Labs with big swing-out centrifuges keep asking how to spin 50 ml conical tubes in their round 1000 ml buckets without buying another set of buckets. I want an adapter that drops into the bucket and holds at least four capped tubes, more if they fit. We'd sell about 300 a year as a mid-priced accessory: not throwaway, not a showpiece.

The bucket is 104.4 to 105 mm inside, with a flat floor, a corner radius of up to 9 mm and its rim 125 mm above the floor. Caps must sit above that rim so people can reach them, and nothing may stand more than 175 mm above the floor or it fouls the rotor. Tubes are up to 29.3 mm across under the thread and 115 mm long capped. Their tips are 70 degree cones, 15 mm long on most makes and 17 on some. Caps are 34 to 35.5 mm across and 13 high. Our gauge for tube holes passes 29.7 to 31.6 mm. Plan on 3,500 x g with 50 ml of liquid at up to 1.2 g/ml, and the tubes have to come out whole. Adapter plus full tubes must stay under 1.5 kg per bucket.

Adapters run in opposite pairs, so they have to balance. Tubes should drop in and lift out without tugging. People will lift the loaded adapter out from above with one gloved hand, so whatever they hold must take a 50 N pull and a 60 N sideways knock. It lives between 5 and 35 °C, gets washed with mild detergent, rinsed, drained and wiped with 70% ethanol. Nobody autoclaves these.

**Design reasoning**

## What the spin does to a 73 g tube

A full tube weighs 73 g: 60 g of liquid, 10 g of tube and 3 g of cap. The brief asks for 3,500 x g; I size for 4,000. One tube then presses down with 0.073 × 9.81 × 4,000 = 2.9 kN. The bucket swings out, so this load runs mostly along the tube towards the bucket floor. Hand loads are tiny beside it, but they decide the lifting feature.

## How many tubes fit

The body is 103 mm across, 0.7 to 1 mm a side inside the bucket. I want at least 4 mm of wall outside each 29.8 mm bore, so the pitch circle can be at most 2 × (51.5 − 4 − 14.9) = 65.2 mm.

- **Six places:** neighbours would stand 32.6 mm apart, less than one 35.5 mm cap.
- **Four places:** these fit easily and balance with two or four tubes, but waste a place.
- **Five places:** the largest caps need about 37.3 mm between centres, allowing for lean and a 1 mm gap. That takes a circle of 37.3 / sin 36° = 63.5 mm.

I choose five on a 64 mm circle. The outer wall is 4.6 mm and the web between bores 7.8 mm. The price is that five places balance only when all are filled, so spare places take tubes of matching weight.

## Carrying the tube on its cone

| Question | Option | Result |
|---|---|---|
| Tube support | Stand on the tip | The flat is about 5 mm across: 2,860 N / 20 mm² = 143 MPa, which crushes it |
| | **Matching 70° seat** | 2,860 N / 509 mm² of projected cone = 5.6 MPa |
| Bore wall | Tapered to the tube | Backs the wall best, but suits one make |
| | **Straight, 29.8 mm** | Takes any tube up to 29.3 mm; leaves a gap low down |
| Lifting | Grip the body's edge | A smooth 103 mm span, awkward in one glove |
| | Folding handle | Must clear five caps; adds pivots to wash and balance |
| | **Central pin with a head** | One small part in the free centre |

The 29.8 mm bore lies just inside the gauge's lower limit, so it backs the tube as closely as the gauge sensibly allows. The widest tube has 0.5 mm of play. The tube's taper lets air past, so suction doesn't hold it.

The seat must back the whole cone and touch nothing else. Its plain cone reaches 26.9 mm across, and the tube's ends at about 26.5 mm. Below the tip the seat runs on to a round end of 2.5 mm radius, 2.8 mm under a 15 mm cone. A 17 mm cone sits 2 mm lower and still clears by 0.8 mm.

## Setting the height

Bore depth is 99 mm, measured where the seat is 6 mm across. An ordinary tube's cap then stands 3.4 mm above the top face, and a long-cone tube's 1.4 mm. At 100 mm the latter would have only 0.4 mm, less than the nylon's growth in room air, and its cap would take the load.

With the body 136 mm high, the lowest cap edge is 137.4 mm above the bucket floor, clear of the 125 mm rim. That leaves 34.6 mm of solid floor under the seats. Below, a 10 mm edge radius clears the bucket's 9 mm corner and leaves a flat base 83 mm across. The body and five full tubes press on it with 52 kN, or 9.6 MPa.

## Choosing a material under the mass limit

The body holds about 815 cm³: 1,133 for the cylinder, less 311 for the bores and 7 for the lower edge. Five full tubes add 0.37 kg and the pin 0.03 kg.

| Material | Loaded mass | Verdict |
|---|---|---|
| Aluminium | 2.6 kg | Too heavy |
| Acetal | 1.54 kg | Just over the limit |
| Polypropylene | 1.1 kg | Stands bleach better, but creeps more, and the 25 MPa under the pin comes near its yield |
| **Cast nylon 6** | 1.33 kg | Seat pressure is about a tenth of its strength |

Nylon's weakness is water. It swells, so the adapter must be rinsed and dried, not left soaking. Even so, room air in time brings about 2.5% of water and 0.6% of growth, or 0.6 mm. A 104 mm body would have only 0.4 mm free in the tightest bucket and would jam; at 103 mm it has 1.4 mm. The bores deepen by 0.6 mm too, which leaves 1.4 − 0.6 = 0.8 mm under a long-cone tube's cap.

## A pin among five caps

A smooth pin would have to be pinched. At a wet-glove friction of 0.2, lifting 13 N takes 13 / (2 × 0.2) = 33 N, and a slip drops the loaded adapter. So the pin has a 20 mm head that fingers can hook under. It overhangs by 6 mm all round, 17.6 mm above the caps of ordinary tubes, and the largest cap passes it with about 4 mm to spare.

The pin is 8 mm across and stands 37 mm proud. It is pressed 15 mm into a 7.9 mm socket, with a knurl over its lower 13 mm. No thread can work loose and no glue meets ethanol.

A 60 N knock at the tip acts 37.9 mm above the socket's grip: 60 × 37.9 / 50.3 mm³ = 45 MPa. The program's 70 N load, 3 mm below the tip, gives 49 MPa. That is about a quarter of the yield of annealed 316 stainless; a 4 mm pin this tall would see 360 MPa.

The spin sets the thickness too. At 4,000 x g the 27 g pin presses on the socket floor with 0.027 × 9.81 × 4,000 = 1,060 N. Over its 43 mm² foot that is 25 MPa, under half of the nylon's strength; a 6 mm pin would give 32 MPa. I set the proof pull at 65 N, five times the loaded weight. It puts about 0.2 MPa of shear on the nylon round the knurl.

## Making 300 a year

| Piece | Material | Process | What it asks of the shape |
|---|---|---|---|
| Body | Cast PA6 rod, 110 mm | Turned outside, socket drilled on the lathe; bores and seats milled in one set-up | Plain round outline; all depths from one zero |
| Lifting pin | 316 stainless bar, 20 mm | Sawn, turned, knurled, passivated | Head at stock diameter; lead-in on the buried end |

Moulding loses: 34.6 mm of solid floor would cool slowly and sink, and 300 a year won't repay the tool. The straight bores are drilled undersize and finished with a boring head; narrowing ones must be milled to shape. The 8 mm blend above the seat and the 2.5 mm end match 16 and 5 mm ball cutters, and leave no sharp corner in the bores to hold dirt. Every bore mouth has a 0.5 mm lead-in.

Nothing is bought for the adapter except bar stock. Tubes and caps are the user's.

## From rod to matched pair

1. Deburr, wash and dry the body; let it settle; gauge bores and seats.
2. Press the pin to the socket floor and pull-test it at 65 N.
3. Weigh the adapters and sort them into balanced sets.
4. The user lowers capped tubes into the bores.

## Against the brief

The model below still has the straight bore, which must change before release.

| Target | Verdict |
|---|---|
| Four tubes or more | Met: five |
| Bucket 104.4 to 105 mm, 9 mm corner | Met: 10 mm edge, and the 103 mm body grows to 103.6 mm in room air, 0.8 mm under the tightest bucket |
| Caps above the 125 mm rim | Met: 137.4 mm at the lowest |
| Under 175 mm high | Met: 173 mm at the pin's head, 173.7 mm in room air |
| Hole gauge 29.7 to 31.6 mm | Met at the mouth: 29.8 mm; how deep the gauge must pass is to be checked before the bore is narrowed |
| Caps up to 35.5 mm | Met: about 1.3 mm apart when leaning together |
| 15 and 17 mm cones | Met: caps stand 3.4 and 1.4 mm clear, and the lower one keeps 0.8 mm in room air; 17 mm cones are still to be tested in the spin |
| 3,500 x g | Met for the body even at 4,000: 5.6 MPa on the seats, 9.6 at the base and 25 under the pin. Whether the pin sinks into the socket floor over many spins is to be tested |
| Tubes come out whole | Not met by the sum below; to be tested once the bore backs the wall |
| Under 1.5 kg loaded | Met: 1.33 kg |
| Balance in pairs | Not shown yet: the difference allowed between opposite buckets must be asked of the rotor's maker, and the sets sorted to it, with all places filled. Room air can add 23 g of water to a body (2.5% of 0.94 kg), so a set must be dried and kept together |
| Tubes in and out freely | Met before a spin: 0.5 mm play, and a full tube weighs 0.7 N; after a full-speed spin they may stick, to be tested again in the changed bore |
| 50 N pull | To be tested, at 65 N, and again after long standing in room air: 0.6% of growth opens the socket by 0.05 mm, half of its 0.1 mm press. If the pin slips, the socket must be made tighter |
| 60 N knock | Met for the pin, at about a quarter of yield; the socket's hold on it is to be tested |
| One gloved hand | To be tested in wet gloves: fingers hook under the head, so the lift doesn't hang on friction |
| 5 to 35 °C | Met: the body grows about 0.14 mm at 35 °C, out of 0.8 mm free in room air |
| Detergent and ethanol | Met for the materials, though bleach and acids attack nylon, and for draining, as the blind bores have no undercut and empty when the adapter is turned over; the fit of the 103 mm body in the tightest bucket after repeated washing is to be tested |
| Mid-range cost | Not costed: both pieces have to be priced at 300 a year before release, against a selling price that the brief doesn't give |

One weak spot matters most. The straight bore stands up to 1.1 mm off the tube just above its shoulder. There the liquid presses with 1,200 × 3,500 × 9.81 × 0.086 m = 3.5 MPa, which puts 3.5 × 12.8 / 1 = 45 MPa of hoop stress in a 1 mm wall. That is past polypropylene's yield, so the tube may swell to the bore and stick, and the tube maker's own speed limit applies. Below its 29.8 mm mouth the bore must narrow towards the shoulder to back the wall, as far as the widest make in use allows. That make's width at the shoulder has to be measured first, and the depth that the gauge must reach has to be settled.

design.py (build123d, millimetres) builds the pieces and their assembly, and ends with product, the parts list, where each made piece names the folder of its shop programs. Its other words: bodies: what moves as one, the first standing still; joins: how the copies of a body hold; joints: a tree, each at 0 in the pose drawn; after: joints that move first; holds_by: the pair that keeps a setting, or hand, or load; loose: taken away before the rest moves; stops: copies that meet at the end of a range; order: each copy with the way it comes from, and how far; show: about six seconds of the product at work; comes_out: pulls right out; beside: lies by the product; prop: only held or worked on; part_of: the larger machine; carries: the load of its use; yearly: how many are made in a year; spec: the ratings, loads, sizes and flows of such a product.

FILE: design.py
"""Centrifuge adapter: five 50 ml conical tubes in one 1000 ml swing-out bucket."""
from math import atan, cos, degrees, pi, radians, sin, tan

from build123d import *


# 50 ml conical tube ("tube 50"), the user's own ware
TUBE_D = 29.3  # under the thread
TUBE_SHOULDER_D = 27.6
TUBE_SHOULDER_R = 3
TUBE_TIP_R = 1.5
TUBE_L = 114
TUBE_WALL = 1
TUBE_FLOOR = 2  # the thick tip
CONE_L = 15
CONE_ANGLE = 70  # included; tube and seat alike
NECK_D, NECK_PITCH, NECK_L = 31, 3, 6  # one start
TICK_ML = [5 + 2.5 * n for n in range(18)]
TICK_ARCS = (65, 45)  # long, short
TICK_W, TICK_DEPTH = 0.4, 0.1

# Its screw cap
CAP_D, CAP_H, CAP_EDGE_R = 34, 13, 1.2
CAP_TOP = 1
BAND_D, BAND_H = 34.6, 1.5
DISH_D, DISH_DEPTH = 30, 0.2
LIP_L, LIP_WALL = 3, 0.7  # plug seal
BEAD_L, BEAD_H = 2, 0.3  # the round sealing bead at its end
LIP_PRESS = 0.2  # of the bead in the tube's mouth, on the diameter
FINE_GRIP, COARSE_GRIP = (84, 0.35, 11.8), (48, 0.6, 12.4)  # ribs, their radius and height

# Body: slides into the rotor maker's round 1000 ml bucket
BODY_D, BODY_H = 103, 136
BASE_R = 10
EDGE_BREAK = 0.5
PLACES, PITCH_D, FIRST_PLACE = 5, 64, 90
BORE_D = 29.8
BORE_DEPTH, GAUGE_D = 99, 6  # the depth is gauged where the seat is this wide
LEAD_IN, LEAD_IN_ANGLE = 0.5, 60  # a side, included; at every mouth
SEAT_BLEND_R = 8  # between seat and wall
SEAT_END_R = 2.5  # the seat backs the tube's whole cone and ends round, clear of longer tips too

# Lifting pin, pressed down to the floor of its socket
PIN_D, PIN_PROUD = 8, 37
HEAD_D, HEAD_H, HEAD_EDGE_R = 20, 3, 1  # fingers hook under it, above the caps
SOCKET_D, SOCKET_DEPTH = 7.9, 15
PIN_LEAD_L, PIN_LEAD = 1, 0.3  # long, a side
KNURL_L = 13  # diamond knurl on the buried end, drawn plain

SPARE_TIP, SPARE_HEADING, SPARE_ROLL = (-27, -92), 22, 165

CONE_SLOPE = tan(radians(CONE_ANGLE / 2))
TIP_D = TUBE_SHOULDER_D - 2 * CONE_L * CONE_SLOPE
NECK_Z = TUBE_L - NECK_L
CAP_Z = TUBE_L + CAP_TOP - CAP_H
TAPER = (TUBE_D - TUBE_SHOULDER_D) / 2 / (NECK_Z - CONE_L)
MOUTH_D = TUBE_D - 2 * TUBE_WALL
FLOOR_D = TIP_D + 2 * (TUBE_FLOOR * CONE_SLOPE - TUBE_WALL / cos(radians(CONE_ANGLE / 2)))
PIN_L = SOCKET_DEPTH + PIN_PROUD
LEAD_IN_DEPTH = LEAD_IN / tan(radians(LEAD_IN_ANGLE / 2))
APEX_Z = BODY_H - BORE_DEPTH - GAUGE_D / 2 / CONE_SLOPE
TIP_Z = APEX_Z + TIP_D / 2 / CONE_SLOPE
BORES = PolarLocations(PITCH_D / 2, PLACES, FIRST_PLACE).locations
LEAN = atan((BAND_D - TUBE_SHOULDER_D) / 2 / (CAP_Z - CONE_L))
SPARE = (Location((*SPARE_TIP, BAND_D / 2 * cos(LEAN) - CAP_Z * sin(LEAN)), SPARE_HEADING)
         * Rot(Y=90 - degrees(LEAN)) * Rot(Z=SPARE_ROLL))


def seat_z(d):
    """Height at which the seat is d across."""
    return APEX_Z + d / 2 / CONE_SLOPE


def level(ml):
    """Height above the tube's shoulder at which it holds this volume."""
    tip, shoulder = FLOOR_D / 2, TUBE_SHOULDER_D / 2 - TUBE_WALL
    in_cone = pi / 3 * (CONE_L - TUBE_FLOOR) * (tip**2 + tip * shoulder + shoulder**2)
    surface = (shoulder**3 + 3 * TAPER * (1000 * ml - in_cone) / pi) ** (1 / 3)
    return (surface - shoulder) / TAPER


def make_body():
    with BuildPart() as bore:
        with BuildSketch(Plane.XZ) as section:
            Polygon((-BORE_D / 2, seat_z(BORE_D)), (0, APEX_Z), (BORE_D / 2, seat_z(BORE_D)),
                    (BORE_D / 2, BODY_H - LEAD_IN_DEPTH), (BORE_D / 2 + LEAD_IN, BODY_H), (0, BODY_H), align=None)
            fillet(section.vertices().sort_by_distance((BORE_D / 2, seat_z(BORE_D)))[0], SEAT_BLEND_R)
            fillet(section.vertices().sort_by(Axis.Y)[0], SEAT_END_R)
            split(bisect_by=Plane.YZ)
        revolve()
    with BuildPart() as body:
        with BuildSketch():
            Circle(BODY_D / 2)
        extrude(amount=BODY_H)
        fillet(body.edges().sort_by(Axis.Z)[0], BASE_R)
        chamfer(body.edges().sort_by(Axis.Z)[-1], EDGE_BREAK)
        with Locations(*BORES):
            add(bore.part, mode=Mode.SUBTRACT)
        # Socket for the pin
        with Locations((0, 0, BODY_H)):
            CounterSinkHole(SOCKET_D / 2, SOCKET_D / 2 + LEAD_IN, SOCKET_DEPTH, LEAD_IN_ANGLE)
    return body.part


def make_lifting_pin():
    with BuildPart() as pin:
        with BuildSketch():
            Circle(PIN_D / 2)
        extrude(amount=PIN_L - HEAD_H)
        with BuildSketch(Plane.XY.offset(PIN_L - HEAD_H)):
            Circle(HEAD_D / 2)
        extrude(amount=HEAD_H)
        # The head's rim and root, all but the foot
        fillet(pin.edges().filter_by(GeomType.CIRCLE).sort_by(Axis.Z)[1:], HEAD_EDGE_R)
        foot = pin.faces().sort_by(Axis.Z)[0]
        chamfer(foot.edges(), PIN_LEAD, PIN_LEAD_L, reference=foot)
    return pin.part


def make_tube():
    with BuildPart() as tube:
        with BuildSketch(Plane.XZ) as section:
            Polygon((0, 0), (TIP_D / 2, 0), (TUBE_SHOULDER_D / 2, CONE_L), (TUBE_D / 2, NECK_Z),
                    (NECK_D / 2, NECK_Z), (NECK_D / 2, TUBE_L), (MOUTH_D / 2, TUBE_L), (MOUTH_D / 2, NECK_Z),
                    (TUBE_SHOULDER_D / 2 - TUBE_WALL, CONE_L), (FLOOR_D / 2, TUBE_FLOOR), (0, TUBE_FLOOR), align=None)
            fillet(section.vertices().sort_by_distance((TIP_D / 2, 0))[0], TUBE_TIP_R)
            fillet(section.vertices().sort_by_distance((TUBE_SHOULDER_D / 2, CONE_L))[0], TUBE_SHOULDER_R)
        revolve()
        # Graduations, long and short in turn
        for first, arc in enumerate(TICK_ARCS):
            with BuildSketch(Plane.XZ):
                with Locations([(TUBE_SHOULDER_D / 2 + TAPER * h, CONE_L + h) for h in map(level, TICK_ML[first::2])]):
                    Rectangle(2 * TICK_DEPTH, TICK_W)
            revolve(revolution_arc=arc, mode=Mode.SUBTRACT)
    return tube.part


def make_cap(grip=FINE_GRIP):
    ribs, rib_r, rib_h = grip
    lip_r, lip_z = (MOUTH_D + LIP_PRESS) / 2 - BEAD_H, CAP_H - CAP_TOP - LIP_L
    with BuildPart() as cap:
        with BuildSketch():
            Circle(CAP_D / 2 - rib_r)
        extrude(amount=CAP_H)
        fillet(cap.edges().sort_by(Axis.Z)[-1], CAP_EDGE_R)
        # Ribbed grip between a smooth shoulder and a plain band
        with BuildSketch():
            with PolarLocations(CAP_D / 2 - rib_r, ribs):
                Circle(rib_r)
        extrude(amount=rib_h)
        with BuildSketch():
            Circle(BAND_D / 2)
        extrude(amount=BAND_H)
        with Locations((0, 0, CAP_H)):
            Hole(DISH_D / 2, DISH_DEPTH)
        # Thread and plug seal
        with BuildSketch():
            Circle(NECK_D / 2)
        extrude(amount=CAP_H - CAP_TOP, mode=Mode.SUBTRACT)
        with BuildSketch(Plane.XZ):
            with BuildLine():
                bead = SagittaArc((lip_r, lip_z + BEAD_L), (lip_r, lip_z), BEAD_H)
                Polyline(bead @ 1, (lip_r - LIP_WALL, lip_z), (lip_r - LIP_WALL, lip_z + LIP_L),
                         (lip_r, lip_z + LIP_L), bead @ 0)
            make_face()
        revolve()
    return cap.part


def make_coarse_cap():
    return make_cap(COARSE_GRIP)


if __name__ == "__main__":
    body, pin, tube, cap, coarse_cap = make_body(), make_lifting_pin(), make_tube(), make_cap(), make_coarse_cap()
    seats = [bore * Location((0, 0, TIP_Z)) for bore in BORES]
    on_neck = Location((0, 0, CAP_Z))
    assembly = Compound(children=[
        Location((0, 0, 0)) * body,  # Body-1
        Location((0, 0, BODY_H - SOCKET_DEPTH)) * pin,  # Lifting pin-1
        *[seat * tube for seat in seats],  # Tube
        SPARE * tube,  # Tube-6
        seats[0] * on_neck * coarse_cap,  # Coarse cap-1
        *[seat * on_neck * cap for seat in seats[1:]],  # Cap
        SPARE * on_neck * cap,  # Cap-5
    ])

UP = [0, 0, 1]
TUBES = [f"Tube-{n + 1}" for n in range(PLACES)]
CAPS = ["Coarse cap-1", *(f"Cap-{n}" for n in range(1, PLACES))]
GRIPS = [[bore.position.X, bore.position.Y, TIP_Z + CAP_Z + CAP_H / 2] for bore in BORES]
PIN_GRIP = [0, 0, BODY_H + PIN_PROUD - HEAD_H]
DRAW = BODY_H - TIP_Z  # until a tube's tip leaves the bore
UNSCREW = 360 * NECK_L / NECK_PITCH
LIP_FREE = 360 * LIP_L / NECK_PITCH
BEAD_IN = 360 * (LIP_L - BEAD_L / 2) / NECK_PITCH
RCF, EMPTY_GRAMS, FULL_TUBE_GRAMS = 4000, 960, 73
N_PER_GRAM = 0.00981
SPIN_LOAD = round(RCF * N_PER_GRAM * (EMPTY_GRAMS + PLACES * FULL_TUBE_GRAMS))
RIM_GRIP_Z, BALANCE_Z = 126, 62  # where a hand takes the body, and its centre of mass
TILT_TORQUE = N_PER_GRAM * EMPTY_GRAMS * (RIM_GRIP_Z - BALANCE_Z)
CAP_WARE = {"material": "HDPE", "finish": "#f0601a plastic", "grams": 3, "prop": True,
            "threads": [{"male": False, "d": NECK_D, "pitch": NECK_PITCH,
                         "from": [0, 0, NECK_Z - CAP_Z], "to": [0, 0, CAP_H - CAP_TOP]}]}

product = {
    "name": "Centrifuge adapter, 1000 ml bucket to 5 x 50 ml conical tubes",
    "yearly": 300,
    "part_of": "swing-out centrifuge",
    "pieces": {
        "Body": {"folder": "body", "material": "PA6 cast", "finish": "#e6dfc6 plastic"},
        "Lifting pin": {"folder": "lifting_pin", "material": "stainless steel 316", "finish": "stainless steel"},
        "Tube": {"bought": "50 ml conical centrifuge tube", "material": "PP medical", "finish": "clear",
                 "grams": 10, "prop": True,
                 "threads": [{"male": True, "d": NECK_D, "pitch": NECK_PITCH,
                              "from": [0, 0, NECK_Z], "to": [0, 0, TUBE_L]}]},
        "Cap": {"bought": "plug-seal cap of a 50 ml tube, fine ribs", **CAP_WARE},
        "Coarse cap": {"bought": "plug-seal cap of a 50 ml tube, coarse ribs", **CAP_WARE},
    },
    "bodies": {"adapter": ["Body-1", "Lifting pin-1"],
               **{f"tube {n + 1}": [TUBES[n]] for n in range(PLACES)},
               **{f"cap {n + 1}": [CAPS[n]] for n in range(PLACES)}},
    "joins": [["Lifting pin-1", "Body-1", "press"]],
    "beside": ["Tube-6", "Cap-5"],
    "joints": [
        *({"name": f"draw {n + 1}", "type": "slide", "on": "adapter", "moves": f"tube {n + 1}", "at": GRIPS[n],
           "axis": UP, "range": [0, DRAW], "loose": True} for n in range(PLACES)),
        *({"name": f"unscrew {n + 1}", "type": "screw", "on": f"tube {n + 1}", "moves": f"cap {n + 1}", "at": GRIPS[n],
           "axis": UP, "pitch": NECK_PITCH, "range": [0, UNSCREW], "comes_out": True,
           "after": {f"draw {n + 1}": DRAW}, "holds_by": [CAPS[n], TUBES[n]]} for n in range(PLACES)),
    ],
    "stops": [*({"joint": f"draw {n + 1}", "at": 0, "between": [TUBES[n], "Body-1"]} for n in range(PLACES)),
              *({"joint": f"unscrew {n + 1}", "at": 0, "between": [CAPS[n], TUBES[n]]} for n in range(PLACES))],
    "order": [{"put": ["Body-1"]},
              {"put": ["Lifting pin-1"], "from": UP, "travel": PIN_L},
              *({"group": f"capped {n + 1}",
                 "steps": [{"put": [TUBES[n]]}, {"put": [CAPS[n]], "from": UP, "travel": 2 * CAP_H}]}
                for n in range(PLACES)),
              *({"put": [f"@capped {n + 1}"], "from": UP, "travel": BORE_DEPTH + PIN_PROUD} for n in range(PLACES)),
              {"put": ["Tube-6"], "from": UP, "travel": BAND_D},
              {"put": ["Cap-5"], "from": list(Plane(SPARE).z_dir), "travel": 2 * CAP_H}],
    "show": [{"move": {"draw 4": DRAW}, "seconds": 1},
             {"move": {"unscrew 4": UNSCREW}, "seconds": 1},
             {"move": {"unscrew 4": 0}, "seconds": 1},
             {"move": {f"draw {n + 1}": DRAW for n in range(PLACES)}, "seconds": 1.5},
             {"move": {f"draw {n + 1}": 0 for n in range(PLACES)}, "seconds": 1.5}],
    # Five full tubes on their seats and the body's own mass at top speed, as one load
    "carries": [{"on": ["Body-1"], "newtons": SPIN_LOAD}],
    "spec": {
        "size": [None, None, BODY_H + PIN_PROUD], "grams": EMPTY_GRAMS, "rcf": RCF, "range_c": [2, 40],
        "mates": [["Body-1", "tube 50 hole"]],  # the face to the bucket follows no standard
        "wetted": ["Tube-1", "Cap-1", "Coarse cap-1"], "meets": ["water", "ethanol"],
        "loads": [{"on": "Lifting pin-1", "newtons": 65, "way": UP, "at": PIN_GRIP},
                  {"on": "Lifting pin-1", "newtons": 70, "way": [1, 0, 0], "at": PIN_GRIP}],
        # Forces are for empty tubes; water adds 0.5 N to each. The bucket is part of the centrifuge
        "acts": [
            {"act": "screw cap close", "joint": "unscrew 4", "from": UNSCREW, "to": 0, "grip": CAPS[3], "at": GRIPS[3],
             "hold": TUBES[3], "by": [[CAPS[3], TUBES[3]]], "source": "usual for 50 ml caps",
             "curve": [[UNSCREW, 10], [LIP_FREE, 10], [BEAD_IN, 120], [30, 120], [0, 600]]},
            {"act": "tube into hole", "joint": "draw 4", "from": DRAW, "to": 0, "grip": CAPS[3], "at": GRIPS[3],
             "hold": "Body-1", "by": [[TUBES[3], "Body-1"]], "source": "worked",
             "curve": [[DRAW, -0.13], [0, -0.13]]},
            {"act": "lift into the bucket by the pin", "mate": "1000 ml swing-out bucket", "from": BODY_H, "to": 0,
             "grip": "Lifting pin-1", "at": PIN_GRIP, "by": ["weight"], "source": "worked",
             "curve": [[BODY_H, -10], [1, -10], [0, 0]]},
            {"act": "lift out of the bucket by the pin", "mate": "1000 ml swing-out bucket", "from": 0, "to": BODY_H,
             "grip": "Lifting pin-1", "at": PIN_GRIP, "by": ["weight"], "source": "worked",
             "curve": [[0, 0], [1, 10], [BODY_H, 10]]},
            {"act": "tube from hole", "joint": "draw 4", "from": 0, "to": DRAW, "grip": CAPS[3], "at": GRIPS[3],
             "hold": "Body-1", "by": [[TUBES[3], "Body-1"]], "source": "worked",
             "curve": [[0, 0.13], [DRAW, 0.13]]},
            {"act": "screw cap open", "joint": "unscrew 4", "from": 0, "to": UNSCREW, "grip": CAPS[3], "at": GRIPS[3],
             "hold": TUBES[3], "by": [[CAPS[3], TUBES[3]]], "source": "usual for 50 ml caps",
             "curve": [[0, 300], [30, 120], [BEAD_IN, 120], [LIP_FREE, 10], [UNSCREW, 10]]},
            {"act": "lift and tilt to drain the bores", "mate": "sink", "from": 0, "to": 180,
             "grip": "Body-1", "at": [BODY_D / 2, 0, RIM_GRIP_Z], "by": ["weight"], "source": "worked",
             "curve": [[tilt, round(TILT_TORQUE * sin(radians(tilt)))] for tilt in range(0, 181, 30)]},
        ],
    },
}
